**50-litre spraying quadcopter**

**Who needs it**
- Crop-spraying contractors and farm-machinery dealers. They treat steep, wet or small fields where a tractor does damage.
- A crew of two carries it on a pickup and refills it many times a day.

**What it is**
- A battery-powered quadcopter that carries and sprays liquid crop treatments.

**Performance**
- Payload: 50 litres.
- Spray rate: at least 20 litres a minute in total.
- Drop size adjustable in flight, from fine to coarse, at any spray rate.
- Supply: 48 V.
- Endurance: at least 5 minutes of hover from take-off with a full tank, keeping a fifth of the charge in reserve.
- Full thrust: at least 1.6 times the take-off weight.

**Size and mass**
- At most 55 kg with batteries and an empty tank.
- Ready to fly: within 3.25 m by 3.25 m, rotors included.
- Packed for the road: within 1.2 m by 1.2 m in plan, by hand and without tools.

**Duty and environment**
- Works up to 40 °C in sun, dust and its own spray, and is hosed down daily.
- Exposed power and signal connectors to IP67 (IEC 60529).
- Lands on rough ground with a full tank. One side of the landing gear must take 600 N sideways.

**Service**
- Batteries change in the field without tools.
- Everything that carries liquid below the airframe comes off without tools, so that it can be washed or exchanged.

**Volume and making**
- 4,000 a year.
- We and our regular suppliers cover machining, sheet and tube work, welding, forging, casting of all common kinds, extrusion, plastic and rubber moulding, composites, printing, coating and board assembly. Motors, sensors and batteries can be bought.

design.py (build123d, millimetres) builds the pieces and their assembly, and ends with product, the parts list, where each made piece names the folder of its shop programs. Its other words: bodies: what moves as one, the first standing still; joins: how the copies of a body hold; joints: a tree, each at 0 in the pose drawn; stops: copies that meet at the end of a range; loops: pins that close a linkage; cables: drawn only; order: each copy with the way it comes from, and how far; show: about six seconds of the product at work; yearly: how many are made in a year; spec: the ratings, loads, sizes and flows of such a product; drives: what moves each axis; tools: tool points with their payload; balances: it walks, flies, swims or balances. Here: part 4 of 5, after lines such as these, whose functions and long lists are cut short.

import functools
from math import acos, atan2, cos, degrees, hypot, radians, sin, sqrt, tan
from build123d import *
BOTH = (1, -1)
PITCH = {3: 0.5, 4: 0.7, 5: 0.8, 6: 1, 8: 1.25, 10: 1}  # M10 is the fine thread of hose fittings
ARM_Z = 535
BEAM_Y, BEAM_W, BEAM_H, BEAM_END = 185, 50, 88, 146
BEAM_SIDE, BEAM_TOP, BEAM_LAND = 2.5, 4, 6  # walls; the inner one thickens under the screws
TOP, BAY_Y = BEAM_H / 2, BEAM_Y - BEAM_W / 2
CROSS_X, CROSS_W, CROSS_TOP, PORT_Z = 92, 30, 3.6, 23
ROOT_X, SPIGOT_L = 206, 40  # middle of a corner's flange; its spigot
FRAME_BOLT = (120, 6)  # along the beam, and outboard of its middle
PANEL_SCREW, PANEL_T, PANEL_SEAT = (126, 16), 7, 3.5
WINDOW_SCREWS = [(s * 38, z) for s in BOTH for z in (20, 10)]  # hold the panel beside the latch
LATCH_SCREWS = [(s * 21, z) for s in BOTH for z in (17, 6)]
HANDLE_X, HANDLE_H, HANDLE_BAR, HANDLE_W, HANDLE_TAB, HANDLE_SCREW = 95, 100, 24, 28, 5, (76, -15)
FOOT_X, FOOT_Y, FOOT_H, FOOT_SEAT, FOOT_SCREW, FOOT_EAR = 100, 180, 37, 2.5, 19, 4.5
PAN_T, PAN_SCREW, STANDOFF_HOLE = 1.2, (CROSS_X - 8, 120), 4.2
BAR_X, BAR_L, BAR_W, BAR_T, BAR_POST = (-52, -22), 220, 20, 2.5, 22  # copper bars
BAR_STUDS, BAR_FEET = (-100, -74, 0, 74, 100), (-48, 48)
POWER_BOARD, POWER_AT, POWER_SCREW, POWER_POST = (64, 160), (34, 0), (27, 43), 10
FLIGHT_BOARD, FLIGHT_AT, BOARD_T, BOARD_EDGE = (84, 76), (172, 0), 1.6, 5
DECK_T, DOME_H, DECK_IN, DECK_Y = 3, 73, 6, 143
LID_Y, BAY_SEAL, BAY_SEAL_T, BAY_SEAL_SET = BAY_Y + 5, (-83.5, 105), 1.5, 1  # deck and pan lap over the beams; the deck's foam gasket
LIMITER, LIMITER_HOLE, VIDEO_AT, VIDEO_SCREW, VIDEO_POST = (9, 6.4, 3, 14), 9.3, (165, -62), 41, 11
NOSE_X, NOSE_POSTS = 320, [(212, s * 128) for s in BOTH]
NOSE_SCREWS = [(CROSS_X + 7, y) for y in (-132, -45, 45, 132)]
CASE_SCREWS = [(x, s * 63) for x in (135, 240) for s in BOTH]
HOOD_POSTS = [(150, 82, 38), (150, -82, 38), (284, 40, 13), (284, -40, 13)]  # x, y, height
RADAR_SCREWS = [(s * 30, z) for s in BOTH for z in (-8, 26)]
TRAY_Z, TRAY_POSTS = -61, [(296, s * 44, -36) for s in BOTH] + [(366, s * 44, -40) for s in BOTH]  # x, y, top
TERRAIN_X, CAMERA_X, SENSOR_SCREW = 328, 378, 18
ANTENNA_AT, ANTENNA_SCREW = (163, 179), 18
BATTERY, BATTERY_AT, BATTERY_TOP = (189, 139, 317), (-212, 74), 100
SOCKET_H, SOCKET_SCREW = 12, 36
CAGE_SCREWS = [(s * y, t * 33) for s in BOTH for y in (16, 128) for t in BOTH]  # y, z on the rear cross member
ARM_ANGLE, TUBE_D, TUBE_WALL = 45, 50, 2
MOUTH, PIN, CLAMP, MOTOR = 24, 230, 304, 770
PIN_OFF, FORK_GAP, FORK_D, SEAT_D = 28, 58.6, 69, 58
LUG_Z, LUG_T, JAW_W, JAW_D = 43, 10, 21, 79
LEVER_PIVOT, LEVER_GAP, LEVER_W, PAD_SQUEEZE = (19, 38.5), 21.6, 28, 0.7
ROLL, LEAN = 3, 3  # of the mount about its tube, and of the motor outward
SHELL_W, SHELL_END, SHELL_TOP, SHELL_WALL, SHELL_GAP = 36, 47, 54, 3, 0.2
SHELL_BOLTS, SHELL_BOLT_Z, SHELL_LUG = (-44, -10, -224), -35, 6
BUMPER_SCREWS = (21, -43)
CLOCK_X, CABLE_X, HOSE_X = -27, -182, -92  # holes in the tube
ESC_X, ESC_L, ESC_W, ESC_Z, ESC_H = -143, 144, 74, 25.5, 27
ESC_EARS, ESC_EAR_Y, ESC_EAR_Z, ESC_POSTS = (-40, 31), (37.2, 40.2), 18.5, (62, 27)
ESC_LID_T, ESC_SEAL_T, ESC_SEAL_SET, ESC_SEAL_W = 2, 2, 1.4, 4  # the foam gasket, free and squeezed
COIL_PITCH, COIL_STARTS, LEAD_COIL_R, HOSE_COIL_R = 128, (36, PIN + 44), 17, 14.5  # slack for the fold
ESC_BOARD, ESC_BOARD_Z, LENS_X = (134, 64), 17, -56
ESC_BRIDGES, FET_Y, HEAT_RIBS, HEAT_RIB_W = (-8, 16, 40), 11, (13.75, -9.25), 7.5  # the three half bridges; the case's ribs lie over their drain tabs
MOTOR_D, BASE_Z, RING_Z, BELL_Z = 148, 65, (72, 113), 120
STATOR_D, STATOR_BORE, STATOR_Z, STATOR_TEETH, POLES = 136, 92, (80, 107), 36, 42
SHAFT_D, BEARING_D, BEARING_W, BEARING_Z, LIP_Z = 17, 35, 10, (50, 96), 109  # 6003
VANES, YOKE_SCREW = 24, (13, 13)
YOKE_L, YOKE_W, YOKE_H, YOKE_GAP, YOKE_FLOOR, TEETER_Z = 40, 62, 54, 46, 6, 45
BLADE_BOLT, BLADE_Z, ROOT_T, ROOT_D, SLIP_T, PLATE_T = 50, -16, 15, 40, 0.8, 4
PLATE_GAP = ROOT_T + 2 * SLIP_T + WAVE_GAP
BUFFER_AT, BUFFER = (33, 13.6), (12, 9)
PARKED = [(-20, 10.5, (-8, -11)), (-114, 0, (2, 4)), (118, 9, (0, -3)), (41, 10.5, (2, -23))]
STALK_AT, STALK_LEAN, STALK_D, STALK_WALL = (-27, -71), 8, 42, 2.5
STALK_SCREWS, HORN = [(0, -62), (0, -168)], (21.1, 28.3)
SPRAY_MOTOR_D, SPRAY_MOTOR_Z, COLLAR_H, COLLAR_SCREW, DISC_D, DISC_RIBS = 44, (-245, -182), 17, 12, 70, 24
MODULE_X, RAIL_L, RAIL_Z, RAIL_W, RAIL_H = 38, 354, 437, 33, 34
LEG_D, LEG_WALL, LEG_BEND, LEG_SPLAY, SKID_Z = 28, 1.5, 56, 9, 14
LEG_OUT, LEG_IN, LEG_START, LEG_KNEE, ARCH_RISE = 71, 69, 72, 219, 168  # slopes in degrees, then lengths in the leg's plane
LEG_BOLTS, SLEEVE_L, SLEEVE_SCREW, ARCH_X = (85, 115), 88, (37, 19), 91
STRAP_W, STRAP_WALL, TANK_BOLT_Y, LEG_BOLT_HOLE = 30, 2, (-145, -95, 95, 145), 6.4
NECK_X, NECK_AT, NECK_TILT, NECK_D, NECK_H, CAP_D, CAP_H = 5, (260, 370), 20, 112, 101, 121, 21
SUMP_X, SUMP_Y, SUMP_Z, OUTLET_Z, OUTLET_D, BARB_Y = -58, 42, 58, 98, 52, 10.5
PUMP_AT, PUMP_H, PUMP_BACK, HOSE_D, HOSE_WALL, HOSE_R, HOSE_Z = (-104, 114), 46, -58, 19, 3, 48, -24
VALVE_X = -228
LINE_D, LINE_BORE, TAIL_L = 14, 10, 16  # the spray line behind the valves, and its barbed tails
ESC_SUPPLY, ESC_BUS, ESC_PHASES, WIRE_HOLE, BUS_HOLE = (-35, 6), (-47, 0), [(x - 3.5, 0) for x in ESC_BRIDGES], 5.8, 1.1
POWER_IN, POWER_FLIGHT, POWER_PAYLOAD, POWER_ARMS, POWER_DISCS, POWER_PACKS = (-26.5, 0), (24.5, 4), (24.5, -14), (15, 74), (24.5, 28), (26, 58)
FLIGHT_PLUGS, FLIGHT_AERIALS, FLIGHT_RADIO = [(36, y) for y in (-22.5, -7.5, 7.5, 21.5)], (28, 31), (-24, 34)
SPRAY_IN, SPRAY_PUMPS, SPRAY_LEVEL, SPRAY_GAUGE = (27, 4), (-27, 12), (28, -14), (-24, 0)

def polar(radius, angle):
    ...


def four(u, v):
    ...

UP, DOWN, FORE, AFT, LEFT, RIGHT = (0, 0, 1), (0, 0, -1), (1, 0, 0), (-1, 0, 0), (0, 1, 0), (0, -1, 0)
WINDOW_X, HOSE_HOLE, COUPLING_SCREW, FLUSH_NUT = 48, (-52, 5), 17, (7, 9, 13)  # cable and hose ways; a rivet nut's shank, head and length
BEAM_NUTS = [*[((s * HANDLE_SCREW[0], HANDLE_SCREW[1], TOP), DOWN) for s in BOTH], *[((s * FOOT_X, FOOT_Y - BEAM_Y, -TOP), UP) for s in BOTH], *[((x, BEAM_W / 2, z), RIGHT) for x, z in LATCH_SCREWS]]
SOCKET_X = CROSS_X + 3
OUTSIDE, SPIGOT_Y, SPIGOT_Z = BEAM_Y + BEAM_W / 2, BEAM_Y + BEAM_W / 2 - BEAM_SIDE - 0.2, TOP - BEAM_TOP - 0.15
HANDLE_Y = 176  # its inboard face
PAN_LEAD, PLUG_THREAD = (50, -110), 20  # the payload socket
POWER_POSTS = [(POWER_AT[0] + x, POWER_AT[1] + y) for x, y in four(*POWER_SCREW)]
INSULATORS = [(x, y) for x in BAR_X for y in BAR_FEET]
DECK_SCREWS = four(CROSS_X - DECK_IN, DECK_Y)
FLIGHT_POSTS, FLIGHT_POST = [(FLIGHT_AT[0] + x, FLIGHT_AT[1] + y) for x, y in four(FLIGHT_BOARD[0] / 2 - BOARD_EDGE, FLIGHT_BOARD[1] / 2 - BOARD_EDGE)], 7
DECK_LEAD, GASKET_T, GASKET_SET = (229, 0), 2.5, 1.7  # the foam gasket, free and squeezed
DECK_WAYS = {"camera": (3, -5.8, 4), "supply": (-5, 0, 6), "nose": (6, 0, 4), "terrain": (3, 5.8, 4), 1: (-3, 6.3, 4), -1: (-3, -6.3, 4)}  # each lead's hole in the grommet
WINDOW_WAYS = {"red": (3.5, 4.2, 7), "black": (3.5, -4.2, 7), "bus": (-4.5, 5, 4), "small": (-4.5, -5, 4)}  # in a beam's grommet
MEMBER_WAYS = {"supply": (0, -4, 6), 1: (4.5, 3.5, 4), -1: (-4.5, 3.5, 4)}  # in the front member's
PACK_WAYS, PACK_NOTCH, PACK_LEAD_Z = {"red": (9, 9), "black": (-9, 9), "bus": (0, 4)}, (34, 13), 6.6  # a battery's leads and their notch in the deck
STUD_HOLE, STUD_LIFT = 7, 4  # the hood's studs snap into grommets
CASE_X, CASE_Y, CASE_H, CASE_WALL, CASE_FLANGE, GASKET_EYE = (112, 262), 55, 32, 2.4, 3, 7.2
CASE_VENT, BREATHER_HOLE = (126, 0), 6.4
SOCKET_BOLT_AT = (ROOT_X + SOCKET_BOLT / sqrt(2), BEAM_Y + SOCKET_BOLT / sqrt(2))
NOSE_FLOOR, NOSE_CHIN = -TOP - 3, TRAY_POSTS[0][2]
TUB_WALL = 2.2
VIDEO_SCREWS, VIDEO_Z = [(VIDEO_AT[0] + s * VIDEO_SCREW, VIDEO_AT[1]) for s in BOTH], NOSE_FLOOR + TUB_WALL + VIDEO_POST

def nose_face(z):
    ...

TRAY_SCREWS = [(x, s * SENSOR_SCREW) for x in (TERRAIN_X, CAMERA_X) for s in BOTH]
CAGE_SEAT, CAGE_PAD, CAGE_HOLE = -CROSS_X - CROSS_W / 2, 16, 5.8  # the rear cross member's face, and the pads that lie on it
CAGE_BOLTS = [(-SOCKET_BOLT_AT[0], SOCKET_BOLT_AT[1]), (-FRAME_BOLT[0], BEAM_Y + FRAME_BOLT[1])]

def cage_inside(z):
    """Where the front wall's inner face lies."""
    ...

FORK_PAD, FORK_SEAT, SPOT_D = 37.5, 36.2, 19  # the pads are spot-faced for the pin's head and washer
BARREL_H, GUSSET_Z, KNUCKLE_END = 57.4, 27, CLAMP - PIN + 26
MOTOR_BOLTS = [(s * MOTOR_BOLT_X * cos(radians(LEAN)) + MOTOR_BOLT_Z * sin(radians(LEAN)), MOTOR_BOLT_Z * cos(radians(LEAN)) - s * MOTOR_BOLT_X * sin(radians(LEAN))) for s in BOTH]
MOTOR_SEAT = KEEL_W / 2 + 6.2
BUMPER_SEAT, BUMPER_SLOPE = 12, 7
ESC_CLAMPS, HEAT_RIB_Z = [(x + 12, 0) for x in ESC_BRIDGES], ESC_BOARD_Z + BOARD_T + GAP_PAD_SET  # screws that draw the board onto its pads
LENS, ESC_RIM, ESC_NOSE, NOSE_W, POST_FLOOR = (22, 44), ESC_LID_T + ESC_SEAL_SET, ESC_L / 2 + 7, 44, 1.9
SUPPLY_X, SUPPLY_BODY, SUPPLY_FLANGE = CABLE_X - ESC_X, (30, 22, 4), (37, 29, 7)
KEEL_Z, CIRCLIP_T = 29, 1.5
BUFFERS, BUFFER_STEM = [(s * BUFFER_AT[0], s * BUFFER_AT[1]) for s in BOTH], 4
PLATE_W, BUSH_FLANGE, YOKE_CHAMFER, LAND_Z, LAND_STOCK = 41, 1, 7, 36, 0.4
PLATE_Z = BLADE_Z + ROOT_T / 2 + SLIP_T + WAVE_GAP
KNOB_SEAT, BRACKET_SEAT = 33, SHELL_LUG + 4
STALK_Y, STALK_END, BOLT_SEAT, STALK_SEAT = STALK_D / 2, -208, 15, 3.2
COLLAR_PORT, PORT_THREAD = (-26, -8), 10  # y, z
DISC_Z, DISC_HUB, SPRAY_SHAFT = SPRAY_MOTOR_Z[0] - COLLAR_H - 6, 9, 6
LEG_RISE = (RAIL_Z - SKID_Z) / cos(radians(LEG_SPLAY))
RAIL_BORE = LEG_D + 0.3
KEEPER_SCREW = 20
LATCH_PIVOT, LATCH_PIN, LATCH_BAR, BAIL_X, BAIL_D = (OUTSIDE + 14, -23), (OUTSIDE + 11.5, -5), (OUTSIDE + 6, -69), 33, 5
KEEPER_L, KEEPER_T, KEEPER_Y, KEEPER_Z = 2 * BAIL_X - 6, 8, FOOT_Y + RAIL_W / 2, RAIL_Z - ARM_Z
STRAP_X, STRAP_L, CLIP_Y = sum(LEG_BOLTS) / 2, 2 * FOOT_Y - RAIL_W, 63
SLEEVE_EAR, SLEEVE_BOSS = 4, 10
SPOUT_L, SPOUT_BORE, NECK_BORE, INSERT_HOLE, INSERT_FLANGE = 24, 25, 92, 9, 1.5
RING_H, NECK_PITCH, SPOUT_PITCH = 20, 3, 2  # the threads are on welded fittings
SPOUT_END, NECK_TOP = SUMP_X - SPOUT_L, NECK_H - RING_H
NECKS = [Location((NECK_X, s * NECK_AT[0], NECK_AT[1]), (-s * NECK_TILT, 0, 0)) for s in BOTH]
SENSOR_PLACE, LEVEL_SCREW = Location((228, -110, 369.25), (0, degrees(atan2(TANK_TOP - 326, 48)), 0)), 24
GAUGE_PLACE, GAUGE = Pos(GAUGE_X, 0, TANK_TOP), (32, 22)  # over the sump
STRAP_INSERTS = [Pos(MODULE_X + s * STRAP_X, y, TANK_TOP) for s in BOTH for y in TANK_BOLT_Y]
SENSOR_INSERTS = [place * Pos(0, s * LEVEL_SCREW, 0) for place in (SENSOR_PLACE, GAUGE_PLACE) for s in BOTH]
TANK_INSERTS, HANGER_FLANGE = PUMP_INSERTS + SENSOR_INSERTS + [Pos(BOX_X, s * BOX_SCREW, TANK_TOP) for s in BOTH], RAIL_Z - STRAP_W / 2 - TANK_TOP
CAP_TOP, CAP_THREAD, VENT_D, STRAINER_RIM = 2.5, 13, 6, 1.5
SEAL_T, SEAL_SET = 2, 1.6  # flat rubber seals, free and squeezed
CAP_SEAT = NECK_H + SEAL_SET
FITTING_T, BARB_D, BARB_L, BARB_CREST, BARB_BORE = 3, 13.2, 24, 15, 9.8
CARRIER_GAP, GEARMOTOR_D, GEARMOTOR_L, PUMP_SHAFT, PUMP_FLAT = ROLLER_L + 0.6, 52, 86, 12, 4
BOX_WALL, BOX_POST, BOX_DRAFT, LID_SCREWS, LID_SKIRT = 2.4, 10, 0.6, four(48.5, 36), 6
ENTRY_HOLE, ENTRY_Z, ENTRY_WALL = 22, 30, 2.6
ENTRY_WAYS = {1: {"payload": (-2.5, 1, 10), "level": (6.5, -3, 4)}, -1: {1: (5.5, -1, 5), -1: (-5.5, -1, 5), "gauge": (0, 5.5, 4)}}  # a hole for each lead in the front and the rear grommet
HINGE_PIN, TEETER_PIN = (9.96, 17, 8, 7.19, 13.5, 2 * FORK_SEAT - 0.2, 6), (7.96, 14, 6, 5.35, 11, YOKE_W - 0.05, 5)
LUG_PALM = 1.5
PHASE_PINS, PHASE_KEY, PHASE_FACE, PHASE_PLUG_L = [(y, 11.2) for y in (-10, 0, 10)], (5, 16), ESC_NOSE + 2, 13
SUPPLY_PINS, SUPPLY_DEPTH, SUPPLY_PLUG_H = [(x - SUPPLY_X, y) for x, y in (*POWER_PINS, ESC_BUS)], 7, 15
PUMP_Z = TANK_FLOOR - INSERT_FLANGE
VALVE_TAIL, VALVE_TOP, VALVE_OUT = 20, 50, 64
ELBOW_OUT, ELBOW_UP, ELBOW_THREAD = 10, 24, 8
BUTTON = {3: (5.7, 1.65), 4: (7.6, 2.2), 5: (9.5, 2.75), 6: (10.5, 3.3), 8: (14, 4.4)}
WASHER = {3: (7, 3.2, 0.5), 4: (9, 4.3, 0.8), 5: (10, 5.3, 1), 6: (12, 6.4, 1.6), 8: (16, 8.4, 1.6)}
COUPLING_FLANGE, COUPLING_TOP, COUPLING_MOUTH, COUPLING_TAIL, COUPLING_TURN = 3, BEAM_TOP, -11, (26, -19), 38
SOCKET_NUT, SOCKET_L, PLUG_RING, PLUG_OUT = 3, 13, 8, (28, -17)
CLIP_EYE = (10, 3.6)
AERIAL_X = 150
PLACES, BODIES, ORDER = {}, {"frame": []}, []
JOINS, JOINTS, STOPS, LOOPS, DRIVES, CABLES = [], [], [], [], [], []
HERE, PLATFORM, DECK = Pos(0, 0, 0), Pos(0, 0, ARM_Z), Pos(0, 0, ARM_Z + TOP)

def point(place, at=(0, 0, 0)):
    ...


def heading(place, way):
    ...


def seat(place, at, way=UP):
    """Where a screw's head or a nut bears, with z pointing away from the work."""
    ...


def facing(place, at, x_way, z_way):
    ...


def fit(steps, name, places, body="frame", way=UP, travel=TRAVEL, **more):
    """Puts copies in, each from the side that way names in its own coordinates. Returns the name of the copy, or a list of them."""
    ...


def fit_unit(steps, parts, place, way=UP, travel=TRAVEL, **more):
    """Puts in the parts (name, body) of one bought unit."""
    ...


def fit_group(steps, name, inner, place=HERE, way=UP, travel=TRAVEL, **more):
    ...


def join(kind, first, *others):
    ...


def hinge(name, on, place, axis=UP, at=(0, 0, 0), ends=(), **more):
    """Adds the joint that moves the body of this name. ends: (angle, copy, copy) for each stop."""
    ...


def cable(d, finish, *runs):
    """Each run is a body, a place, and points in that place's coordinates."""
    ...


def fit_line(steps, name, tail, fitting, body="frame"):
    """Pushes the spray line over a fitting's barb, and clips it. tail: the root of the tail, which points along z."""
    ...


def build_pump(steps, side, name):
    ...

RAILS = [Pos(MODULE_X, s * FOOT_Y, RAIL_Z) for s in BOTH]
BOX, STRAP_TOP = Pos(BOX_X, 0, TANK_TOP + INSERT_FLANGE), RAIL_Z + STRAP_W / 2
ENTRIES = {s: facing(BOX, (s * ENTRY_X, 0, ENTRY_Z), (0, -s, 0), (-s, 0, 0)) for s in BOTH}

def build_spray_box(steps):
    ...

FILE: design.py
def build_module(steps):
    """Tank, pumps and landing frame."""
    tank = fit(steps, "Tank", HERE)
    spout = Location((SPOUT_END, 0, OUTLET_Z), (0, -90, 0))
    join("weld", tank, *fit(steps, "Neck ring", [neck * Pos(0, 0, NECK_TOP) for neck in NECKS]), fit(steps, "Outlet spout", spout * Pos(0, 0, -SPOUT_L)))
    join("weld", tank, *fit(steps, "Tank insert", TANK_INSERTS), *fit(steps, "Hanger insert", STRAP_INSERTS))
    fit(steps, "Level sensor", SENSOR_PLACE * Pos(0, 0, INSERT_FLANGE))
    fit(steps, "Level gauge", GAUGE_PLACE * Pos(0, 0, INSERT_FLANGE))
    fit(steps, "Button screw M5x12", [place * Pos(0, 0, INSERT_FLANGE + 3) for place in SENSOR_INSERTS])
    for name, z in (("Outlet filter", 0), ("Outlet fitting", SEAL_SET), ("Outlet nut", SEAL_SET + FITTING_T)):
        fit(steps, name, spout * Pos(0, 0, z))
    for side, name in zip(BOTH, ("left pump", "right pump")):
        build_pump(steps, side, name)
    left = fit(welded := [], "Module rail", RAILS[0])
    straps = fit(welded, "Tank strap", [Pos(MODULE_X + s * STRAP_X, 0, RAIL_Z) for s in BOTH], way=RIGHT)
    for rail in (left, fit(welded, "Module rail", RAILS[1] * FLIP[-1], way=LEFT)):
        join("weld", rail, *straps)
    fit_group(steps, "module frame", welded)
    fit(steps, "Button screw M5x12", [place * Pos(0, 0, HANGER_FLANGE + STRAP_WALL) for place in STRAP_INSERTS])
    for side, rail in zip(BOTH, RAILS):
        plane, legs, halves = rail * Rot(side * LEG_SPLAY, 0, 0), [], []
        middle = plane * Pos(0, 0, ARCH_RISE - LEG_RISE) * Rot(0, 0, 90 - 90 * side)
        for end in BOTH:
            legs.append(fit(steps, "Leg a" if end == side else "Leg b", plane * Rot(0, 0, 90 - 90 * end), way=FORE, travel=320))
            halves.append(fit(steps, "Inner sleeve", middle * Rot(0, 0, 180), way=(side, 0, 0), travel=320) if end > 0 else fit(steps, "Outer sleeve", middle, path=[heading(middle, (0, 40, 0)), [0, 0, -100]]))
        bolts = [s * x for s in BOTH for x in LEG_BOLTS]
        fit(steps, "Nut M6", [seat(rail, (x, 0, -RAIL_H / 2), DOWN) for x in bolts], path=[[0, side * 24, 0], [0, 0, 60]])
        fit(steps, "Button screw M6x40", [seat(rail, (x, 0, RAIL_H / 2)) for x in bolts])
        for leg in legs:
            join("clamp", leg, *halves)
        fit(steps, "Tapping screw 4.2x13", [seat(middle, (x, SLEEVE_EAR, z), LEFT) for x, z in four(*SLEEVE_SCREW)])
        keeper = PLATFORM * Rot(0, 0, 90 - 90 * side)
        fit(steps, "Latch keeper", keeper)
        fit(steps, "Cap screw M5x10", [seat(keeper, (s * KEEPER_SCREW, FOOT_Y + RAIL_BORE / 2, KEEPER_Z), RIGHT) for s in BOTH])
        clip = Pos(MODULE_X - STRAP_X, side * CLIP_Y, STRAP_TOP) * Rot(0, 0, 90 - 90 * side)
        fit(steps, "Cable clip", clip)
        fit(steps, "Tapping screw 4.2x13", seat(clip, (0, 0, 2)))
    build_spray_box(steps)


CORNERS = {"front right": (1, -1), "front left": (1, 1), "rear left": (-1, 1), "rear right": (-1, -1)}
ARMS = {name: Pos(sx * ROOT_X, sy * BEAM_Y, ARM_Z) * Rot(0, 0, sy * (90 - ARM_ANGLE * sx)) for name, (sx, sy) in CORNERS.items()}
HANDS = {name: sx * sy for name, (sx, sy) in CORNERS.items()}  # 1: the hinge is on the arm's left, and its rotor turns anticlockwise
FLIP = {1: HERE, -1: Rot(180, 0, 0)}
SIDES = [PLATFORM, PLATFORM * Rot(0, 0, 180)]
BAR_Z = BAR_POST - TOP + BAR_T
# For each bar: where its lugs point, as seen on the left side, at the battery's, the rear arm's and the front arm's screw
LUG_TURNS = {BAR_X[0]: (-90, 125, 90), BAR_X[1]: (-90, 55, 90)}


def lug(x, side, which):
    return PLATFORM * Pos(x, side * (BAR_FEET[1], *BAR_STUDS[3:])[which], BAR_Z) * Rot(0, 0, side * LUG_TURNS[x][which])


def build_power(steps):
    """Floor pan with the bus bars and the supply board."""
    pan = PLATFORM * Pos(0, 0, -TOP - PAN_T)
    sheet = fit(steps, "Floor pan", pan)
    join("press", sheet, *fit(steps, "Standoff", [pan * Pos(x, y, 0) for x, y in POWER_POSTS], way=DOWN))
    fit(steps, "Payload socket", pan * Pos(*PAN_LEAD, PAN_T))
    fit(steps, "Socket nut", seat(pan, (*PAN_LEAD, 0), DOWN))
    fit(steps, "Power board", pan * Pos(*POWER_AT, POWER_POST))
    fit(steps, "Button screw M3x6", [seat(pan, (x, y, POWER_POST + BOARD_T)) for x, y in POWER_POSTS])
    fit(steps, "Bus insulator", [pan * Pos(x, y, PAN_T) for x, y in INSULATORS])
    fit(steps, "Button screw M5x8", [seat(pan, (x, y, 0), DOWN) for x, y in INSULATORS])
    for x in BAR_X:
        bar = []
        join("press", fit(bar, "Bus bar", PLATFORM * Pos(x, 0, BAR_Z - BAR_T)), *fit(bar, "Clinch stud", [PLATFORM * Pos(x, y, BAR_Z - BAR_T) for y in BAR_STUDS], way=DOWN))
        fit(bar, "Ring terminal", PLATFORM * Pos(x, 0, BAR_Z))
        fit(bar, "Lock nut M5", seat(PLATFORM, (x, 0, BAR_Z + LUG_PALM)))
        fit_group(steps, "plus bar" if x == BAR_X[0] else "minus bar", bar)
    fit(steps, "Cable lug", [lug(x, s, 0) for x in BAR_X for s in BOTH])
    fit(steps, "Button screw M5x10", [seat(PLATFORM, (x, y, BAR_Z + LUG_PALM)) for x, y in INSULATORS])


def build_nose(steps):
    fit(steps, "Nose tub", PLATFORM)
    fit(steps, "Video link", PLATFORM * Pos(*VIDEO_AT, VIDEO_Z))
    fit(steps, "Tapping screw 3.5x13", [seat(PLATFORM, (x, y, VIDEO_Z + 3)) for x, y in VIDEO_SCREWS])
    fit(steps, "Nose radar", PLATFORM, way=FORE)
    fit(steps, "Button screw M4x10", [seat(PLATFORM, (nose_face(z) - TUB_WALL - 0.07, y, z), AFT) for y, z in RADAR_SCREWS])
    tray = []
    fit(tray, "Sensor tray", PLATFORM)
    fit(tray, "Terrain radar", PLATFORM * Pos(TERRAIN_X, 0, TRAY_Z - 2.5), way=DOWN)
    fit(tray, "Camera", PLATFORM * Pos(CAMERA_X, 0, TRAY_Z - 2.5), way=DOWN)
    fit(tray, "Button screw M4x8", [seat(PLATFORM, (x, y, TRAY_Z)) for x, y in TRAY_SCREWS])
    fit_group(steps, "sensors", tray, way=DOWN)
    fit(steps, "Tapping screw 4.2x13", [seat(PLATFORM, (x, y, top - 2.5), DOWN) for x, y, top in TRAY_POSTS[:2]])
    fit(steps, "Button screw M4x10", [seat(PLATFORM, (x, y, top - 2.5), DOWN) for x, y, top in TRAY_POSTS[2:]])


def build_deck(steps):
    """The flight board is plugged in with the deck on the frame; then its case closes it, and the hood snaps on."""
    fit(steps, "Bay gasket", DECK)
    fit(steps, "Lead seal", [DECK * Pos(BAY_SEAL[0], s * BATTERY_AT[1], 0) for s in BOTH])
    deck = fit(inner := [], "Top deck", DECK)
    grommets = fit(inner, "Stud grommet", [DECK * Pos(x, y, height - 3) for x, y, height in HOOD_POSTS])
    join("snap", deck, fit(inner, "Deck grommet", DECK * Pos(*DECK_LEAD, 0)), *grommets)
    fit(inner, "Flight board", DECK * Pos(*FLIGHT_AT, DECK_T + FLIGHT_POST))
    fit(inner, "Tapping screw 2.9x9.5", [seat(DECK, (x, y, DECK_T + FLIGHT_POST + BOARD_T)) for x, y in FLIGHT_POSTS])
    fit_group(steps, "deck", inner)
    fit(steps, "Tapping screw 4.2x13", [seat(DECK, (x, y, DECK_T)) for x, y in DECK_SCREWS + NOSE_POSTS])
    fit(steps, "Computer gasket", DECK * Pos(0, 0, DECK_T))
    case, inner = DECK * Pos(0, 0, DECK_T + GASKET_SET), []
    cover = fit(inner, "Computer case", case)
    join("glue", cover, fit(inner, "Radio aerial", case * Pos(AERIAL_X, 0, CASE_H - CASE_WALL), way=DOWN))
    join("snap", cover, fit(inner, "Membrane vent", case * Pos(*CASE_VENT, CASE_H)))
    fit_group(steps, "computer case", inner)
    fit(steps, "Tapping screw 3.5x13", [seat(DECK, (x, y, DECK_T + GASKET_SET + CASE_FLANGE)) for x, y in CASE_SCREWS])
    fit(hood := [], "Nose hood", PLATFORM)
    for stud, grommet in zip(fit(hood, "Ball stud", [DECK * Pos(x, y, height + STUD_LIFT) for x, y, height in HOOD_POSTS], way=DOWN), grommets):
        join("snap", stud, grommet)
    fit_group(steps, "hood", hood)


def coupling(side):
    return PLATFORM * Pos(HOSE_HOLE[0], side * (BEAM_Y + HOSE_HOLE[1]), -TOP)


def coupling_plug(side):
    return coupling(side) * Rot(0, 0, 180 + side * COUPLING_TURN)


def build_frame(steps):
    """The centre frame, with its bay still open for the arms' leads."""
    members, beams = fit(steps, "Cross member", [side * Pos(CROSS_X, 0, 0) for side in SIDES]), {}
    join("snap", members[0], *fit(steps, "Member grommet", [facing(PLATFORM, (CROSS_X + s * CROSS_W / 2, 0, 0), (0, -s, 0), (-s, 0, 0)) for s in BOTH], way=DOWN, travel=30))
    join("crimp", members[1], *fit(steps, "Flush rivet nut", [seat(PLATFORM, (CAGE_SEAT, y, z), AFT) for y, z in CAGE_SCREWS]))
    fit(steps, "Blind grommet", seat(PLATFORM, (CROSS_W / 2 - CROSS_X, 0, 0), AFT), way=DOWN, travel=30)
    for side, s in zip(SIDES, BOTH):
        beams[s] = fit(steps, "Side beam", side * Pos(0, BEAM_Y, 0), way=LEFT)
        join("snap", beams[s], *fit(steps, "Beam grommet", [facing(side, (t * WINDOW_X, BAY_Y, 0), (t, 0, 0), LEFT) for t in BOTH], way=DOWN, travel=30))
        join("crimp", beams[s], *fit(steps, "Flush rivet nut", [seat(side * Pos(0, BEAM_Y, 0), at, tuple(-v for v in way)) for at, way in BEAM_NUTS]))
        fit(steps, "Cap screw M6x25", [seat(side, (x, BAY_Y + BEAM_LAND, z), LEFT) for x, z in four(CROSS_X, PORT_Z)])
    for name, arm in ARMS.items():
        corner = fit(steps, "Frame corner", arm * FLIP[HANDS[name]], way=(sqrt(0.5), -sqrt(0.5), 0))
        stub = fit(steps, "Arm stub", arm * Pos(MOUTH, 0, 0) * FLIP[HANDS[name]], way=FORE)
        join("glue", corner, stub, beams[CORNERS[name][1]])
        join("press", stub, fit(steps, "Catch pin", seat(arm, (CLAMP - LEVER_W / 2, 0, LUG_Z), FORE)))
    for name, build, way in (("power", build_power, DOWN), ("nose", build_nose, FORE)):
        build(inner := [])
        fit_group(steps, name, inner, way=way, travel=320)
    join("glue", "Floor pan-1", *members, *beams.values())
    fit(steps, "Tapping screw 4.2x13", [seat(PLATFORM, (x, y, -TOP - PAN_T), DOWN) for x, y in four(*PAN_SCREW)] + [seat(PLATFORM, (x, y, NOSE_FLOOR), DOWN) for x, y in NOSE_SCREWS])
    fit(steps, "Battery cage", PLATFORM, travel=160)
    fit(steps, "Button screw M5x16", [seat(PLATFORM, (cage_inside(z - BUTTON[5][0] / 2), y, z), AFT) for y, z in CAGE_SCREWS], travel=40)
    on_nylon, on_metal = four(*SOCKET_BOLT_AT) + [(CAGE_BOLTS[1][0], s * CAGE_BOLTS[1][1]) for s in BOTH], [(FRAME_BOLT[0], s * CAGE_BOLTS[1][1]) for s in BOTH]
    fit(steps, "Frame limiter", [seat(DECK, (x, y, LIMITER[2]), DOWN) for x, y in on_nylon], way=DOWN)
    fit(steps, "Cap screw M6x100", [seat(DECK, (x, y, LIMITER[2] + BUSH_FLANGE)) for x, y in on_nylon] + [seat(DECK, (x, y, 0)) for x, y in on_metal])
    fit(steps, "Lock nut M6", [seat(PLATFORM, (x, y, -TOP), DOWN) for x, y in on_nylon + on_metal])
    sockets = [DECK * Pos(-SOCKET_X, s * BATTERY_AT[1], 0) for s in BOTH]
    fit(steps, "Battery socket", sockets)
    fit(steps, "Tapping screw 4.2x13", [seat(socket, (0, s * SOCKET_SCREW, 5)) for socket in sockets for s in BOTH])
    antennas = [DECK * Pos(ANTENNA_AT[0], s * ANTENNA_AT[1], 0) for s in BOTH]
    fit(steps, "Antenna", antennas)
    fit(steps, "Button screw M4x10", [seat(antenna, (0, s * ANTENNA_SCREW, 3)) for antenna in antennas for s in BOTH])


def close_frame(steps):
    """With the arms on, their hoses are drawn out of the beams and clipped to the couplings, and their leads go onto the studs and into the power board; then the bay is shut."""
    for side, name in zip(BOTH, ("left", "right")):
        place = coupling(side) * Rot(0, 0, 90 - 90 * side)
        fitting = fit(inner := [], "Hose coupling", place)
        fit_line(inner, "Arm hose end", place * Pos(0, 0, COUPLING_TOP), fitting)
        fit_group(steps, name + " coupling", inner, way=DOWN)
        fit(steps, "Button screw M4x8", [seat(place, (s * COUPLING_SCREW, 0, -COUPLING_FLANGE), DOWN) for s in BOTH])
    lugs = [lug(x, s, which) for x in BAR_X for s in BOTH for which in (1, 2)]
    fit(steps, "Arm lug", lugs)
    fit(steps, "Lock nut M5", [seat(PLATFORM, (x, y, BAR_Z + LUG_PALM)) for x in BAR_X for y in BAR_STUDS if y])
    build_deck(steps)
    for side in SIDES:
        fit(steps, "Carry handle", side * Pos(0, HANDLE_Y, TOP))
        fit(steps, "Button screw M5x16", [seat(side, (s * HANDLE_SCREW[0], BEAM_Y + HANDLE_SCREW[1], TOP + HANDLE_TAB)) for s in BOTH])
        panel = side * Location((0, OUTSIDE, 0), (90, 180, 0))
        fit(steps, "Side panel", panel)
        fit(steps, "Button screw M5x12", [seat(panel, (x, y, PANEL_SEAT)) for x, y in four(*PANEL_SCREW)])
        fit(steps, "Tapping screw 3.5x13", [seat(panel, (x, y, PANEL_SEAT)) for x, y in WINDOW_SCREWS])
    feet = [PLATFORM * Pos(x, y, -TOP) for x, y in four(FOOT_X, FOOT_Y)]
    fit(steps, "Platform foot", feet, way=DOWN)
    fit(steps, "Cap screw M5x45", [seat(foot, (0, 0, FOOT_SEAT - FOOT_H), DOWN) for foot in feet])
    fit(steps, "Button screw M4x8", [seat(foot, (s * FOOT_SCREW, 0, -FOOT_EAR), DOWN) for foot in feet for s in BOTH])


def fit_pin(steps, name, place, grip, thread, body):
    """A pivot pin with its washer and nut; place is the middle of its grip."""
    fit(steps, name, place * Pos(0, 0, grip / 2), body)
    fit(steps, f"Washer M{thread}", seat(place, (0, 0, -grip / 2), DOWN), body)
    fit(steps, f"Lock nut M{thread}", seat(place, (0, 0, -grip / 2 - WASHER[thread][2]), DOWN), body)


def fit_bushes(steps, name, place, width, body, holder):
    join("press", holder, *fit(steps, name, [seat(place, (0, 0, s * width / 2), (0, 0, -s)) for s in BOTH], body, DOWN))


def build_motor(steps, motor, hub, case, arm, rotor):
    """The plug on the stator's leads goes down through the base's window first."""
    base = fit(steps, "Motor base", motor, arm)
    plug = fit(steps, "Phase plug", case, arm, path=[heading(motor, move) for move in ((0, 0, 22.5), (26.7, 0, 0), (0, 0, 70))])
    core, _ = fit_unit(steps, [("Stator core", arm), ("Stator winding", arm)], motor)
    join("glue", core, base)
    rings = [("Bearing outer ring", arm), ("Bearing inner ring", rotor)]
    fit_unit(steps, rings, motor * Pos(0, 0, BEARING_Z[1]), DOWN)
    fit(steps, "Bearing spacer", motor * Pos(0, 0, BEARING_Z[0] + BEARING_W), arm, DOWN)
    fit(steps, "Shaft spacer", motor * Pos(0, 0, BEARING_Z[0] + BEARING_W), rotor, DOWN)
    fit_unit(steps, rings, motor * Pos(0, 0, BEARING_Z[0]), DOWN)
    fit(steps, "Circlip", motor * Pos(0, 0, BEARING_Z[0] - CIRCLIP_T), arm, DOWN)
    turning, spun = [], hub * Pos(0, 0, -BELL_Z)
    bell = fit(turning, "Motor bell", spun, rotor)
    join("press", bell, fit(turning, "Motor shaft", spun, rotor))
    magnets = fit(turning, "Magnet ring", spun, rotor, DOWN)
    join("glue", bell, magnets)
    fit_group(steps, rotor + " bell", turning, motor)
    fit(steps, "Thrust washer", seat(motor, (0, 0, BEARING_Z[0]), DOWN), rotor)
    fit(steps, "Button screw M8x16", seat(motor, (0, 0, BEARING_Z[0] - 2), DOWN), rotor)
    DRIVES.append({"joint": rotor, "by": [core, magnets], "rated": 20, "peak": 32, "speed": 15000})  # 0.122 N m/A; 20 N m at 1950 rpm are the stator's 4.1 kW
    return bell, plug


def build_controller(steps, place, body):
    """Both sockets are soldered to the board before it goes in, the phase socket by its braids; no lead goes to the lid."""
    case, socket = fit(steps, "Controller case", place, body), place * Pos(SUPPLY_X, 0, 0)
    join("glue", case, fit(steps, "Lamp lens", place * Pos(LENS_X, 0, ESC_H), body))
    join("glue", case, *fit(steps, "Thermal pad", [place * Pos(ESC_BRIDGES[1], y, HEAT_RIB_Z) for y in HEAT_RIBS], body, DOWN))
    board = fit(inner := [], "Controller board", place * Pos(0, 0, ESC_BOARD_Z), body)
    supply = fit(inner, "Supply socket", socket, body, DOWN)
    join("solder", board, supply)
    fit_group(steps, body + " controller board", inner, place, DOWN)
    phases = fit(steps, "Phase socket", place, body, DOWN)
    join("glue", case, phases)
    fit(steps, "Button screw M3x6", [seat(place, (x, y, ESC_BOARD_Z), DOWN) for x, y in ESC_CLAMPS], body)
    fit(steps, "Socket gasket", socket * Pos(0, 0, ESC_RIM - ESC_SEAL_T), body, DOWN)
    fit(steps, "Controller gasket", place * Pos(0, 0, ESC_LID_T), body, DOWN)
    fit(steps, "Controller lid", place, body, DOWN)
    screws = [seat(place, (x, y, ESC_BOARD_Z - POST_FLOOR), DOWN) for x, y in four(*ESC_POSTS)]
    fit(steps, "Sealing washer", screws, body)
    fit(steps, "Button screw M3x8", [screw * Pos(0, 0, WASHER[3][2]) for screw in screws], body)
    join("press", supply, fit(steps, "Supply plug", socket, body, DOWN))
    return phases


def build_stalk(steps, name, mount, hand):
    arm, stalk, disc, knob = (f"{name} {part}" for part in ("arm", "stalk", "disc", "knob"))
    pivot = mount * Pos(STALK_AT[0], 0, STALK_AT[1])
    hung, turn, inner = pivot * Rot(0, -STALK_LEAN, 0), Rot(0, 0, 90 - 90 * hand), []
    near = hung * turn
    left = fit(inner, "Left stalk", hung, stalk)
    motor = fit_unit(inner, [("Atomizer motor", stalk), ("Atomizer shaft", disc)], hung, RIGHT)
    right = fit(inner, "Right stalk", hung, stalk, RIGHT)
    fit(inner, "Lock nut M3", [seat(near, (x, -STALK_SEAT, z), RIGHT) for x, z in STALK_SCREWS], stalk)
    fit(inner, "Cap screw M3x12", [seat(near, (x, STALK_SEAT, z), LEFT) for x, z in STALK_SCREWS], stalk)
    collar = near * Pos(0, 0, SPRAY_MOTOR_Z[0])
    fit(inner, "Feed collar", collar, stalk, DOWN)
    fit(inner, "Button screw M3x8", [seat(collar, (s * COLLAR_SCREW, 0, -2.5), DOWN) for s in BOTH], stalk)
    elbow = collar * Pos(0, *COLLAR_PORT)
    fit_line(inner, "Arm hose end", elbow * Pos(0, -ELBOW_OUT, ELBOW_UP - TAIL_L), fit(inner, "Hose elbow", elbow, stalk, RIGHT), stalk)
    fit(inner, "Spray disc", hung * Pos(0, 0, DISC_Z), disc, DOWN)
    fit(inner, "Button screw M3x8", seat(hung, (0, 0, DISC_Z), DOWN), disc)
    join("press", right if hand > 0 else left, fit(inner, "Stalk bolt", seat(near, (0, -BOLT_SEAT, 0), RIGHT), stalk))
    washer = fit(inner, "Friction washer", seat(near, (0, STALK_Y, 0), LEFT), stalk)
    fit_group(steps, stalk + " unit", inner, near, RIGHT)
    fit(steps, "Stalk knob", seat(near, (0, KNOB_SEAT, 0), LEFT), knob)
    count = len(PLACES["Left shell"])
    hinge(stalk, arm, hung, LEFT, ends=[(0, left, f"Left shell-{count}"), (STALK_FOLD, left, f"Left shell-{count}")], holds_by=[washer, f"Stalk bracket-{len(PLACES['Stalk bracket'])}"], after={knob: 180})
    hinge(knob, stalk, near, LEFT, type="screw", pitch=PITCH[8], range=[0, 3600], comes_out=True)
    hinge(disc, stalk, hung, DOWN)  # the way that tightens its screw
    DRIVES.append({"joint": disc, "by": motor, "rated": 0.15, "peak": 0.4, "speed": 96000})  # full speed, for the finest drops, up to 4.5 L/min; 6000 rpm at 12
    cable(LINE_D, "black rubber", *hose_to_mount(name), (stalk, near, [(-17 * hand, -29, -30), (-14 * hand, -28, -120), (-6 * hand, -35, -190), (0, COLLAR_PORT[0] - ELBOW_OUT, -218), (0, COLLAR_PORT[0] - ELBOW_OUT, SPRAY_MOTOR_Z[0] + COLLAR_PORT[1] + ELBOW_UP)]))
    cable(4, "black rubber", *arm_run(name, "small", [on_power(POWER_DISCS, TALL_PLUG), (50, 36, -4), (-2, 70, 2), (-38, 120, -3)]),
          (arm, mount, [(-205, 6 * hand, -15), (HOSE_X - 34, 4.5 * hand, -13), (HOSE_X + 6, 5 * hand, -28), (HOSE_X + 28, 0, -46)]), (stalk, hung, [(-15, 0, 17), (-12, 0, 0), (-11, 0, -62), (-10.5, 0, -130), (-11, 0, SPRAY_MOTOR_Z[1])]))


def build_rotor(steps, name, hub, bell, parked):
    rotor, teeter = name + " rotor", name + " teeter"
    _, tilt, lags = parked
    yoke = fit(steps, "Hub yoke", hub, rotor)
    fit(steps, "Cap screw M5x14", [seat(hub, (x, y, YOKE_FLOOR)) for x, y in four(*YOKE_SCREW)], rotor)
    buffers = fit(steps, "Buffer", [hub * Pos(x, y, 0) for x, y in BUFFERS], rotor)
    join("snap", bell, *buffers)
    rocker, inner, blades = hub * Pos(0, 0, TEETER_Z) * Rot(0, tilt, 0), [], []
    upper = fit(inner, "Upper hub plate", rocker, teeter)
    fit_bushes(inner, "Teeter bush", rocker * Rot(90, 0, 0), PLATE_W, teeter, upper)
    roots = [rocker * Rot(0, 0, turn) * Pos(BLADE_BOLT, 0, BLADE_Z) for turn in (0, 180)]
    under = -ROOT_T / 2 - SLIP_T
    fit(inner, "Blade bush", [root * Pos(0, 0, under) for root in roots], teeter, DOWN)
    fit(inner, "Wave washer", [root * Pos(0, 0, -under) for root in roots], teeter, DOWN)
    washers = fit(inner, "Slip washer", [root * Pos(0, 0, ROOT_T / 2) for root in roots], teeter, DOWN)
    for k, (root, lag) in enumerate(zip(roots, lags)):
        blades.append(fit(inner, "Anticlockwise blade" if HANDS[name] > 0 else "Clockwise blade", root * Rot(0, 0, lag), f"{name} blade {k + 1}", DOWN))
    fit(inner, "Slip washer", [root * Pos(0, 0, under) for root in roots], teeter, DOWN)
    lower = fit(inner, "Lower hub plate", rocker * Pos(0, 0, PLATE_Z - PLATE_GAP - PLATE_T), teeter, DOWN)
    fit(inner, "Button screw M8x35", [seat(root, (0, 0, under - PLATE_T), DOWN) for root in roots], teeter)
    fit(inner, "Lock nut M8", [seat(root, (0, 0, under + PLATE_GAP + PLATE_T)) for root in roots], teeter)
    fit_group(steps, name + " propeller", inner, hub)
    fit_pin(steps, "Teeter pin", hub * Pos(0, 0, TEETER_Z) * Rot(90, 0, 0), YOKE_W, TEETER_PIN[2], rotor)
    hinge(teeter, rotor, rocker, LEFT, ends=[(-TEETER - tilt, lower, buffers[1]), (TEETER - tilt, lower, buffers[0])], holds_by="load")
    for k, (root, lag) in enumerate(zip(roots, lags)):
        back, forth = (HANDS[name] * angle - lag for angle in BLADE_FOLD[::HANDS[name]])
        hinge(f"{name} blade {k + 1}", teeter, root, ends=[(back, blades[k], yoke), (forth, blades[k], yoke)], holds_by=[washers[k], blades[k]], after={teeter: -tilt})


def build_lock(steps, name, stub):
    """Jaw and lever that hold the spread arm in its cradle."""
    jaw, lever = name + " jaw", name + " lever"
    clamp, inner = ARMS[name] * Pos(CLAMP, 0, 0) * Rot(0, 0, 90 - 90 * HANDS[name]), []
    ring = fit(inner, "Clamp jaw", clamp, jaw)
    fit(inner, "Jaw pad", clamp, jaw, RIGHT)
    fit(inner, "Tapping screw 2.9x9.5", seat(clamp, (0, JAW_D / 2, 0), LEFT), jaw)
    fit_group(steps, jaw + " unit", inner, clamp, LEFT)
    fit(steps, "Button screw M5x30", seat(clamp, (-JAW_W / 2, 0, -LUG_Z), AFT), jaw)
    fit(steps, "Lock nut M5", seat(clamp, (JAW_W / 2 + 0.07, 0, -LUG_Z), FORE), jaw)
    hook = fit(steps, "Lock lever", clamp, lever)
    out = HANDS[name]  # the screw goes in from the motor's side, clear of the fork
    fit(steps, "Button screw M5x35", seat(clamp, (out * LEVER_W / 2, *LEVER_PIVOT), (out, 0, 0)), lever, travel=45)
    fit(steps, "Lock nut M5", seat(clamp, (-out * LEVER_W / 2, *LEVER_PIVOT), (-out, 0, 0)), lever, travel=25)
    catch = stub.replace("Arm stub", "Catch pin")
    hinge(jaw, "frame", clamp, AFT, (0, 0, -LUG_Z), [(JAW_DRAWN,), (JAW_OPEN, ring, stub)], holds_by=[hook, catch], after={lever: LEVER_OPEN})
    hinge(lever, jaw, clamp, AFT, (0, *LEVER_PIVOT), [(0, hook, catch), (LEVER_OPEN, hook, ring)], holds_by=[hook, catch], after={jaw: JAW_DRAWN})


def mount_of(name):
    return ARMS[name] * Pos(MOTOR, 0, 0) * Rot(ROLL * HANDS[name], 0, 0)


def unlocked(name):
    return {f"{name} lever": LEVER_OPEN, f"{name} jaw": JAW_OPEN}

def stowed(name):
    """The rotor turned across its arm with the hub level, both blades laid back along the arm, and the stalk folded up."""
    bearing, tilt, lags = PARKED[list(ARMS).index(name)]
    stalk = {f"{name} knob": 180, f"{name} stalk": STALK_FOLD} if CORNERS[name][0] < 0 else {}
    return {f"{name} teeter": -tilt, f"{name} rotor": HANDS[name] * (90 - bearing), f"{name} blade 1": 88 - lags[0], f"{name} blade 2": -88 - lags[1], **stalk}


def build_arm(steps, name, parked, stub):
    hand, arm, inner = HANDS[name], name + " arm", []
    socket, mount, rear = ARMS[name] * Pos(PIN, 0, 0) * FLIP[hand], mount_of(name), CORNERS[name][0] < 0
    motor, pin = mount * Rot(0, LEAN, 0), ARMS[name] * Pos(PIN, hand * PIN_OFF, 0)
    hub = motor * Pos(0, 0, BELL_Z) * Rot(0, 0, parked[0])
    knuckle = fit(inner, "Arm knuckle", socket, arm)
    fit_bushes(inner, "Hinge bush", pin, BARREL_H, arm, knuckle)
    join("press", knuckle, fit(inner, "Cable guide", socket, arm, FORE))
    tube = fit(inner, "Arm tube", mount, arm, FORE)
    join("glue", knuckle, tube)
    left = fit(inner, "Left shell", mount, arm, LEFT)
    fit(inner, "Nut M4", [seat(mount, (42.9, 0, z), AFT) for z in BUMPER_SCREWS], arm, (-1, 0, 0))
    right = fit(inner, "Right shell", mount, arm, RIGHT)
    join("clamp", tube, left, right)
    for shell, s in zip((left, right), BOTH):
        join("press", shell, *fit(inner, "Motor limiter", [seat(mount, (x, s * MOTOR_SEAT, z), (0, -s, 0)) for x, z in MOTOR_BOLTS], arm, DOWN))
    if rear:
        fit(inner, "Stalk bracket", mount * Pos(STALK_AT[0], 0, STALK_AT[1]) * Rot(0, 0, 90 - 90 * hand), arm, LEFT)
    for k, x in enumerate(SHELL_BOLTS):
        longer = rear and k < 2
        fit(inner, "Cap screw M4x25" if longer else "Cap screw M4x20", seat(mount, (x, hand * (BRACKET_SEAT if longer else SHELL_LUG), SHELL_BOLT_Z), (0, hand, 0)), arm)
    fit(inner, "Lock nut M4", [seat(mount, (x, -hand * SHELL_LUG, SHELL_BOLT_Z), (0, -hand, 0)) for x in SHELL_BOLTS], arm)
    bumper = fit(inner, "Bumper", mount * Pos(SHELL_END, 0, 0), arm, FORE)
    fit(inner, "Cap screw M4x20", [seat(mount, (SHELL_END + BUMPER_SEAT, 0, z), FORE) for z in BUMPER_SCREWS], arm)
    case = mount * Pos(ESC_X, 0, ESC_Z)
    bell, plug = build_motor(drive := [], motor, hub, case, arm, name + " rotor")
    join("press", build_controller(controller := [], case, arm), plug)
    fit_group(drive, name + " controller", controller, mount, AFT)
    fit_group(inner, name + " drive", drive, mount)  # motor and controller are plugged together on the bench, and lowered as one
    fit(inner, "Tapping screw 3.5x13", [seat(mount, (ESC_X + x, s * (ESC_EAR_Y[1] - 0.1), ESC_EAR_Z), (0, s, 0)) for x in ESC_EARS for s in BOTH], arm)
    bolts = [seat(mount, (x, s * MOTOR_SEAT, z), (0, s, 0)) for x, z in MOTOR_BOLTS for s in BOTH]
    fit(inner, "Washer M8", bolts, arm)
    fit(inner, "Cap screw M8x20", [bolt * Pos(0, 0, WASHER[8][2]) for bolt in bolts], arm)
    neighbour = list(CORNERS.values()).index((-CORNERS[name][0], CORNERS[name][1]))
    count = len(PLACES.get("Stalk bracket", []))
    folded = (ARM_FOLD[1], f"{'Right' if hand < 0 else 'Left'} stalk-{count}", f"Tank cap-{count}") if rear else (ARM_FOLD[0], bumper, f"Arm stub-{neighbour + 1}")
    # Each range is that of an arm folded alone. For the road the front arm folds first, to its stop, and the rear arm lies outside it at 129 degrees
    hinge(arm, "frame", pin, (0, 0, hand), ends=[(0, knuckle, stub), folded], after={**unlocked(name), **stowed(name)})
    fold = JOINTS[-1]
    hinge(name + " rotor", arm, motor, (0, 0, hand))
    if rear:
        build_stalk(inner, name, mount, hand)
    fit_group(steps, arm + " unit", inner, ARMS[name], (0, hand, 0))
    fit_pin(steps, "Hinge pin", pin, 2 * FORK_SEAT, HINGE_PIN[2], "frame")
    build_lock(steps, name, stub)
    fold["holds_by"] = [f"Jaw pad-{len(PLACES['Jaw pad'])}", knuckle]
    return hub, bell


def build_latch(steps, side, name, keeper):
    lever, bail = name + " latch", name + " bail"
    base, handle, loop = fit_unit(steps, [("Latch base", "frame"), ("Latch lever", lever), ("Latch bail", bail)], side, path=[heading(side, (0, 0, -3.6)), heading(side, (0, 9, 0)), heading(side, (0, 20, 180))])
    fit(steps, "Button screw M5x16", [seat(side, (x, OUTSIDE + 3, z), LEFT) for x, z in LATCH_SCREWS])
    hinge(lever, "frame", side, AFT, (0, *LATCH_PIVOT), [(0, handle, base), (LATCH_OPEN, handle, base)], holds_by=[loop, keeper])
    hinge(bail, lever, side, AFT, (0, *LATCH_PIN))
    LOOPS.append({"between": ["frame", bail], "type": "slot", "at": point(side, (0, *LATCH_BAR)), "axis": heading(side, AFT), "along": list(UP)})


def build_line_plug(steps, side, name, socket):
    place, (reach, low) = coupling_plug(side), COUPLING_TAIL
    plug = fit(inner := [], "Coupling plug", place)
    fit_line(inner, "Module hose end", seat(place, (reach - TAIL_L, 0, low), FORE), plug)
    fit_group(steps, name + " hose plug", inner, path=[[0, 0, -7.8], [-10, side * 40, 0], [-40, side * 20, 0]])
    join("press", socket, plug)


def build_cap(steps, neck, name):
    fit(steps, "Fill strainer", neck * Pos(0, 0, NECK_H - STRAINER_RIM))
    top, inner = neck * Pos(0, 0, CAP_SEAT), []
    cap = fit(inner, "Tank cap", top, name)
    join("press", cap, fit(inner, "Cap seal", top * Pos(0, 0, -SEAL_T), name, DOWN))
    join("snap", cap, fit(inner, "Vent valve", top, name))
    fit_group(steps, name + " unit", inner, neck)
    hinge(name, "frame", top, type="screw", pitch=NECK_PITCH, range=[0, 1800], comes_out=True)
    out = 1 if neck.position.Y > 0 else -1
    cable(2, "white plastic", (name, top, [(-4, out * 5, CAP_TOP), (-13, out * 17, 8), (-34, out * 48, 5)]), ("frame", top, [(-38, out * 56, -24), (-33, out * 56, -48), (-29, out * 49, -44)]))


# ---------------------------------------------------------------- leads and hoses

PLUG, TALL_PLUG = 8, 17.5  # above a board: a lead's end in its socket, and the top of a mated power plug
LANES = {"red": (12, 4), "black": (12, -4), "bus": (9, 13), "small": (9, -13), "hose": (-12, 0)}  # in an arm: toward the hinge pin, and up


def on_power(at, height=PLUG):
    return POWER_AT[0] + at[0], POWER_AT[1] + at[1], POWER_POST + BOARD_T + height - TOP - PAN_T


def on_spray(at, height=PLUG):
    return point(BOX, (*at, BOX_POST + BOARD_T + height))


def out_of_box(end, way):
    """Through its hole in the spray box's front or rear grommet."""
    return [point(ENTRIES[end], (*ENTRY_WAYS[end][way][:2], depth)) for depth in (ENTRY_WALL + 3, -4)]


def to_flight(way, plug, height=PLUG):
    """Up through its hole in the deck's grommet to a socket of the flight computer."""
    top, x, y = TOP + DECK_T + FLIGHT_POST + BOARD_T, DECK_LEAD[0] + DECK_WAYS[way][0], DECK_WAYS[way][1]
    return [(x, y, 26), (x, y, 42), (x, y, 50), (x - 9, (y + plug[1]) / 2, top + PLUG + 3), (FLIGHT_AT[0] + plug[0], plug[1], top + height)]


def along_arm(name, lane):
    """From the corner to the middle of the tube. One loose turn in the stub and two in the tube pay out 115 of lead and 85 of hose as the arm folds."""
    hand, (across, z) = HANDS[name], LANES[lane]
    radius, turn = HOSE_COIL_R if lane == "hose" else LEAD_COIL_R, degrees(atan2(z, across))

    def coil(start, turns):
        return [(start + COIL_PITCH * k / 6, hand * u, v) for k in range(6 * turns + 1) for u, v in [polar(radius, turn + 60 * k)]]

    crossing = hand * across * (0.85 if lane == "hose" else 0.5), z
    return (("frame", ARMS[name], [(-14, hand * across, z), *coil(COIL_STARTS[0], 1), (PIN - 30, *crossing)]), (name + " arm", ARMS[name], [(PIN + 14, *crossing), *coil(COIL_STARTS[1], 2)]))


def through_window(lane):
    """Outward through the grommet of the front left window."""
    x, z, _ = WINDOW_WAYS[lane]
    return [(WINDOW_X + x, BAY_Y - 14, z), (WINDOW_X + x, BAY_Y + 4, z), (WINDOW_X + x + 12, BAY_Y + 15, z)]


def arm_run(name, lane, start):
    """From the centre bay through the beam, the corner, the hinge and the tube."""
    (sx, sy), (across, z) = CORNERS[name], LANES[lane]
    beam = [(sx * x, y, h) for x, y, h in (*through_window(lane), (100, 166 + across, 0.8 * z), (160, 163 + across, z))]
    return ("frame", PLATFORM, [(x, sy * y, h) for x, y, h in start + beam]), *along_arm(name, lane)


def hose_to_mount(name):
    """From the valve up behind the tank to the coupling, and from its tail in the beam, over the arm's leads, out along the arm."""
    sy, hand, (x0, y0), (reach, low) = CORNERS[name][1], HANDS[name], (HOSE_HOLE[0], BEAM_Y + HOSE_HOLE[1]), COUPLING_TAIL
    rise = [(VALVE_X, PUMP_AT[1] + HOSE_R, PUMP_Z + HOSE_Z + VALVE_OUT + TAIL_L), (-226.5, 161.6, 243), (-219, 160, 262), (-186, 154, 291), (-142, 153, 305), (-126, 153, 350), (-125, 154, 415), (-116, 156.4, 450), (-98, 158.6, 466)]
    cable(LINE_D, "#cfcfc8 plastic", ("frame", HERE, [(x, sy * y, z) for x, y, z in rise]), ("frame", coupling_plug(sy), [(reach + 8, 0, low), (reach, 0, low)]))
    beam = [(x0, y0, COUPLING_TOP + TAIL_L - TOP), (x0 - 2, y0, -8), (-66, 189, 12), (-88, 185, 24), (-116, 181, 25), (-142, 176, 26), (-167, 163, 19)]
    return (("frame", PLATFORM, [(x, sy * y, z) for x, y, z in beam]), ("frame", ARMS[name], [(-31, -4 * hand, 7)]), *along_arm(name, "hose"),
            (name + " arm", mount_of(name), [(-200, -12 * hand, -2), (HOSE_X - 40, -6 * hand, -4), (HOSE_X - 4, -2 * hand, -22), (HOSE_X + 20, -14 * hand, -44), (HOSE_X + 44, -29 * hand, -62)]))


def wire_arm(name):
    (sx, sy), arm, mount = CORNERS[name], name + " arm", mount_of(name)
    case, plug_x, plug_z = mount * Pos(ESC_X, 0, ESC_Z), CABLE_X - SUPPLY_BODY[0] / 2, ESC_Z - SUPPLY_PLUG_H + 5
    for x, s, colour in zip(BAR_X, BOTH, ("red", "black")):
        barrel, z, y = lug(x, 1, 2 if sx > 0 else 1), 4 * s, s * ESC_SUPPLY[1]
        start = [[v - shift for v, shift in zip(point(barrel, (reach, 0, rise)), (0, 0, ARM_Z))] for reach, rise in ((19, 3.9), (26, 4.4))]
        start += [(4 + x / 4, 130 + z, 3 + z)] if sx > 0 else [(x * 0.6 - 18, 124, 3 + z)]
        cable(7, colour + " rubber", *arm_run(name, colour, start), (arm, mount, [(plug_x - 16, 5 * HANDS[name] + y / 2, plug_z - 6 + z), (plug_x, y, plug_z)]))
    x, y, z = on_power((sx * POWER_ARMS[0], POWER_ARMS[1]))
    cable(4, "black rubber", *arm_run(name, "bus", [(x, y, z), (x - 2, y + 3, z + 16), (x / 2 + sx * 18, 98, 7), (sx * 38, 122, 10)]), (arm, mount, [(plug_x - 14, 0, plug_z + 2), (plug_x, 0, plug_z)]))
    for (x, y), (lane, z), low in zip(ESC_PHASES, (PHASE_PINS[0], PHASE_PINS[2], PHASE_PINS[1]), (7, 7, 9)):  # flat braid, 16 mm2
        cable(3, "black rubber", (arm, case, [(x, y, ESC_BOARD_Z), (x + 4, (lane or 5) / 2, low + 3), (x + 16, lane or 5, low), (ESC_L / 2 - 2, lane, z)]))
        y, x, z = 0.86 * lane, ESC_X + PHASE_FACE + PHASE_PLUG_L, ESC_Z + z
        cable(8, "black rubber", (arm, mount, [(x, y, z), (x + 10, y, z + 3), (-31, y, 50), (-31, y, 60)]), (arm, mount * Rot(0, LEAN, 0), [(-40, y, 70), (-49, y, STATOR_Z[0] - 4)]))


def through_member(way):
    y, z, _ = MEMBER_WAYS[way]
    return [(CROSS_X + s * (CROSS_W / 2 + 5), y, z) for s in (-1, 1)]


def wire_frame():
    camera, supply, nose, terrain = FLIGHT_PLUGS
    for s in BOTH:
        notch = {way: [(x, s * BATTERY_AT[1] + y, TOP + PACK_LEAD_Z) for x in (11 - SOCKET_X, -70)] for way, (y, _) in PACK_WAYS.items()}
        for x, colour in zip(BAR_X, ("red", "black")):
            cable(9, colour + " rubber", ("frame", PLATFORM, [*notch[colour], (x + 6, s * 58, 42), (x + 2, s * 12, 20), (x, s * 8, -2), (x, s * 22, BAR_Z + 4.6), (x, s * 29, BAR_Z + 4.6)]))
        x, y, z = on_power((POWER_PACKS[0], s * POWER_PACKS[1]))
        cable(4, "black rubber", ("frame", PLATFORM, [*notch["bus"], (-30, s * 78, 52), (40, s * 62, 34), (x, y, z + 20), (x, y, z)]))
        window = [(x, s * y, z) for x, y, z in through_window("small")[::-1]]
        cable(4, "black rubber", ("frame", PLATFORM, [(ANTENNA_AT[0], s * ANTENNA_AT[1], TOP), (ANTENNA_AT[0], s * ANTENNA_AT[1], 34), (150, s * 178, 24), (104, s * 180, 22), (74, s * 186, 2), *window,
                                                      (50, s * 100, 4), (54, s * 24, 6), *through_member(s), (200, s * 6, 4), *to_flight(s, (FLIGHT_AERIALS[0], s * FLIGHT_AERIALS[1]), 1)]))
        cable(5, "black rubber", ("frame", HERE, [*[on_spray((SPRAY_PUMPS[0], s * SPRAY_PUMPS[1]), height) for height in (PLUG, TALL_PLUG)], *out_of_box(-1, s), (-13, s * 11, 446), (-28, s * 40, 455), (-42, s * 66, 456.5),
                                  *[(MODULE_X - STRAP_X + x, s * (CLIP_Y + CLIP_EYE[0]), STRAP_TOP + CLIP_EYE[1]) for x in (8, -8)], (-92, s * 82, 451), (-108, s * 104, 427), (-114.2, s * 120, 400), (-114.2, s * 124, 310), (PUMP_AT[0] - 6, s * PUMP_AT[1], PUMP_Z + GEARMOTOR_L)]))
        cable(3, "black rubber", ("frame", HERE, [(PUMP_AT[0] - 20, s * (PUMP_AT[1] + 8), 250), (-136, s * 132, 284), (-176, s * 142, 284), (-206, s * 152, 258), (VALVE_X + 16, s * (PUMP_AT[1] + HOSE_R), PUMP_Z + HOSE_Z + VALVE_TOP + 28)]))
    for x, s, colour in zip(BAR_X, BOTH, ("red", "black")):
        cable(5, colour + " rubber", ("frame", PLATFORM, [(x + 9, 0, BAR_Z + 3.6), (x + 16, 0, BAR_Z + 4.6), *([(x + 25, 0, -5)] if s > 0 else []), (1, s * 3.6, -7), on_power((POWER_IN[0], s * 3.6), 14)]))
    cable(6, "black rubber", ("frame", PLATFORM, [on_power(POWER_FLIGHT), on_power(POWER_FLIGHT, TALL_PLUG), (62, 2, -8), *through_member("supply"), (200, 0, -2), *to_flight("supply", supply)]))
    cable(6, "black rubber", ("frame", PLATFORM, [on_power(POWER_PAYLOAD), on_power(POWER_PAYLOAD, TALL_PLUG), (63, -20, -6), (69, -40, -3), (65, -80, -4), (52, -106, -14), (*PAN_LEAD, 8 - TOP)]))
    cable(10, "red rubber", ("frame", PLATFORM, [point(Pos(*PAN_LEAD, -TOP - SOCKET_L + PLUG_RING), (PLUG_OUT[0], 0, PLUG_OUT[1])), (110, -118, -64), (150, -138, -57), (196, -136, -74)]),
          ("frame", HERE, [(214, -70, 455), (206, -20, 458), (178, 2.5, 458.5), (128, 2.5, 458.5), (108, 2.5, 450), *out_of_box(1, "payload")[::-1], on_spray(SPRAY_IN, TALL_PLUG), on_spray(SPRAY_IN)]))
    cable(1.2, "black rubber", ("frame", DECK, [(FLIGHT_AT[0] + FLIGHT_RADIO[0], FLIGHT_RADIO[1], DECK_T + FLIGHT_POST + BOARD_T + 1), (AERIAL_X + 8, 30, 22), (AERIAL_X, 24, DECK_T + GASKET_SET + CASE_H - CASE_WALL - 0.8)]))
    cable(4, "black rubber", ("frame", HERE, [on_spray(SPRAY_LEVEL), *out_of_box(1, "level"), (104, -14, 436), (113, -34, 422), (123, -50, 417), (153, -72, 417), (196, -96, 417.5), (214, -107, 413), point(SENSOR_PLACE, (-31, 0, 8))]))
    cable(4, "black rubber", ("frame", HERE, [on_spray(SPRAY_GAUGE), on_spray(SPRAY_GAUGE, TALL_PLUG), *out_of_box(-1, "gauge"), (-20, 0, 448), point(GAUGE_PLACE, (0, 0, INSERT_FLANGE + GAUGE[1]))]))
    cable(4, "black rubber", ("frame", PLATFORM, [(NOSE_X, 0, 9), (300, 0, 9), (256, 0, 10), *to_flight("nose", nose)]))
    (x, y), z = VIDEO_AT, VIDEO_Z + 12
    for lane, start, end in ((2.5, [(TERRAIN_X - 44, 0, TRAY_Z - 32.5), (277, 0, -88)], [(246, 2.5, -10), *to_flight("terrain", terrain)]),
                             (-2.5, [(CAMERA_X - 22, -20, -92), (350, -40, -92), (296, -40, -90)], [(250, -14, z - 2), (x + 58, y + 14, z), (x + 35, y + 12, z)])):
        cable(4, "black rubber", ("frame", PLATFORM, [*start, (284, lane, -70), (282, lane, -58), (262, lane, -53), (257, lane, -42), *end]))
    cable(4, "black rubber", ("frame", PLATFORM, [(x + 20, y + 22, z), (x + 30, y + 36, z + 4), (226, -12, 0), *to_flight("camera", camera)]))


ARM_FOLD, JAW_DRAWN, JAW_OPEN, LEVER_OPEN, STALK_FOLD, LATCH_OPEN, BLADE_FOLD = (142.9, 139.05), -0.36, 177.9, 121.8, 98, 95, (-101.5, 105)
BUFFER_EDGE = BUFFER_AT[0] + BUFFER[0] / 2 - 1, TEETER_Z - BUFFER[1]  # from the teeter pin: out, and down
TEETER = degrees(acos((PLATE_GAP + PLATE_T - PLATE_Z) / hypot(*BUFFER_EDGE)) - atan2(*BUFFER_EDGE))

build_module(ORDER)
build_frame(platform := [])
hubs = [build_arm(platform, name, parked, f"Arm stub-{k + 1}") for k, (name, parked) in enumerate(zip(ARMS, PARKED))]
close_frame(platform)
fit_group(ORDER, "platform", platform)
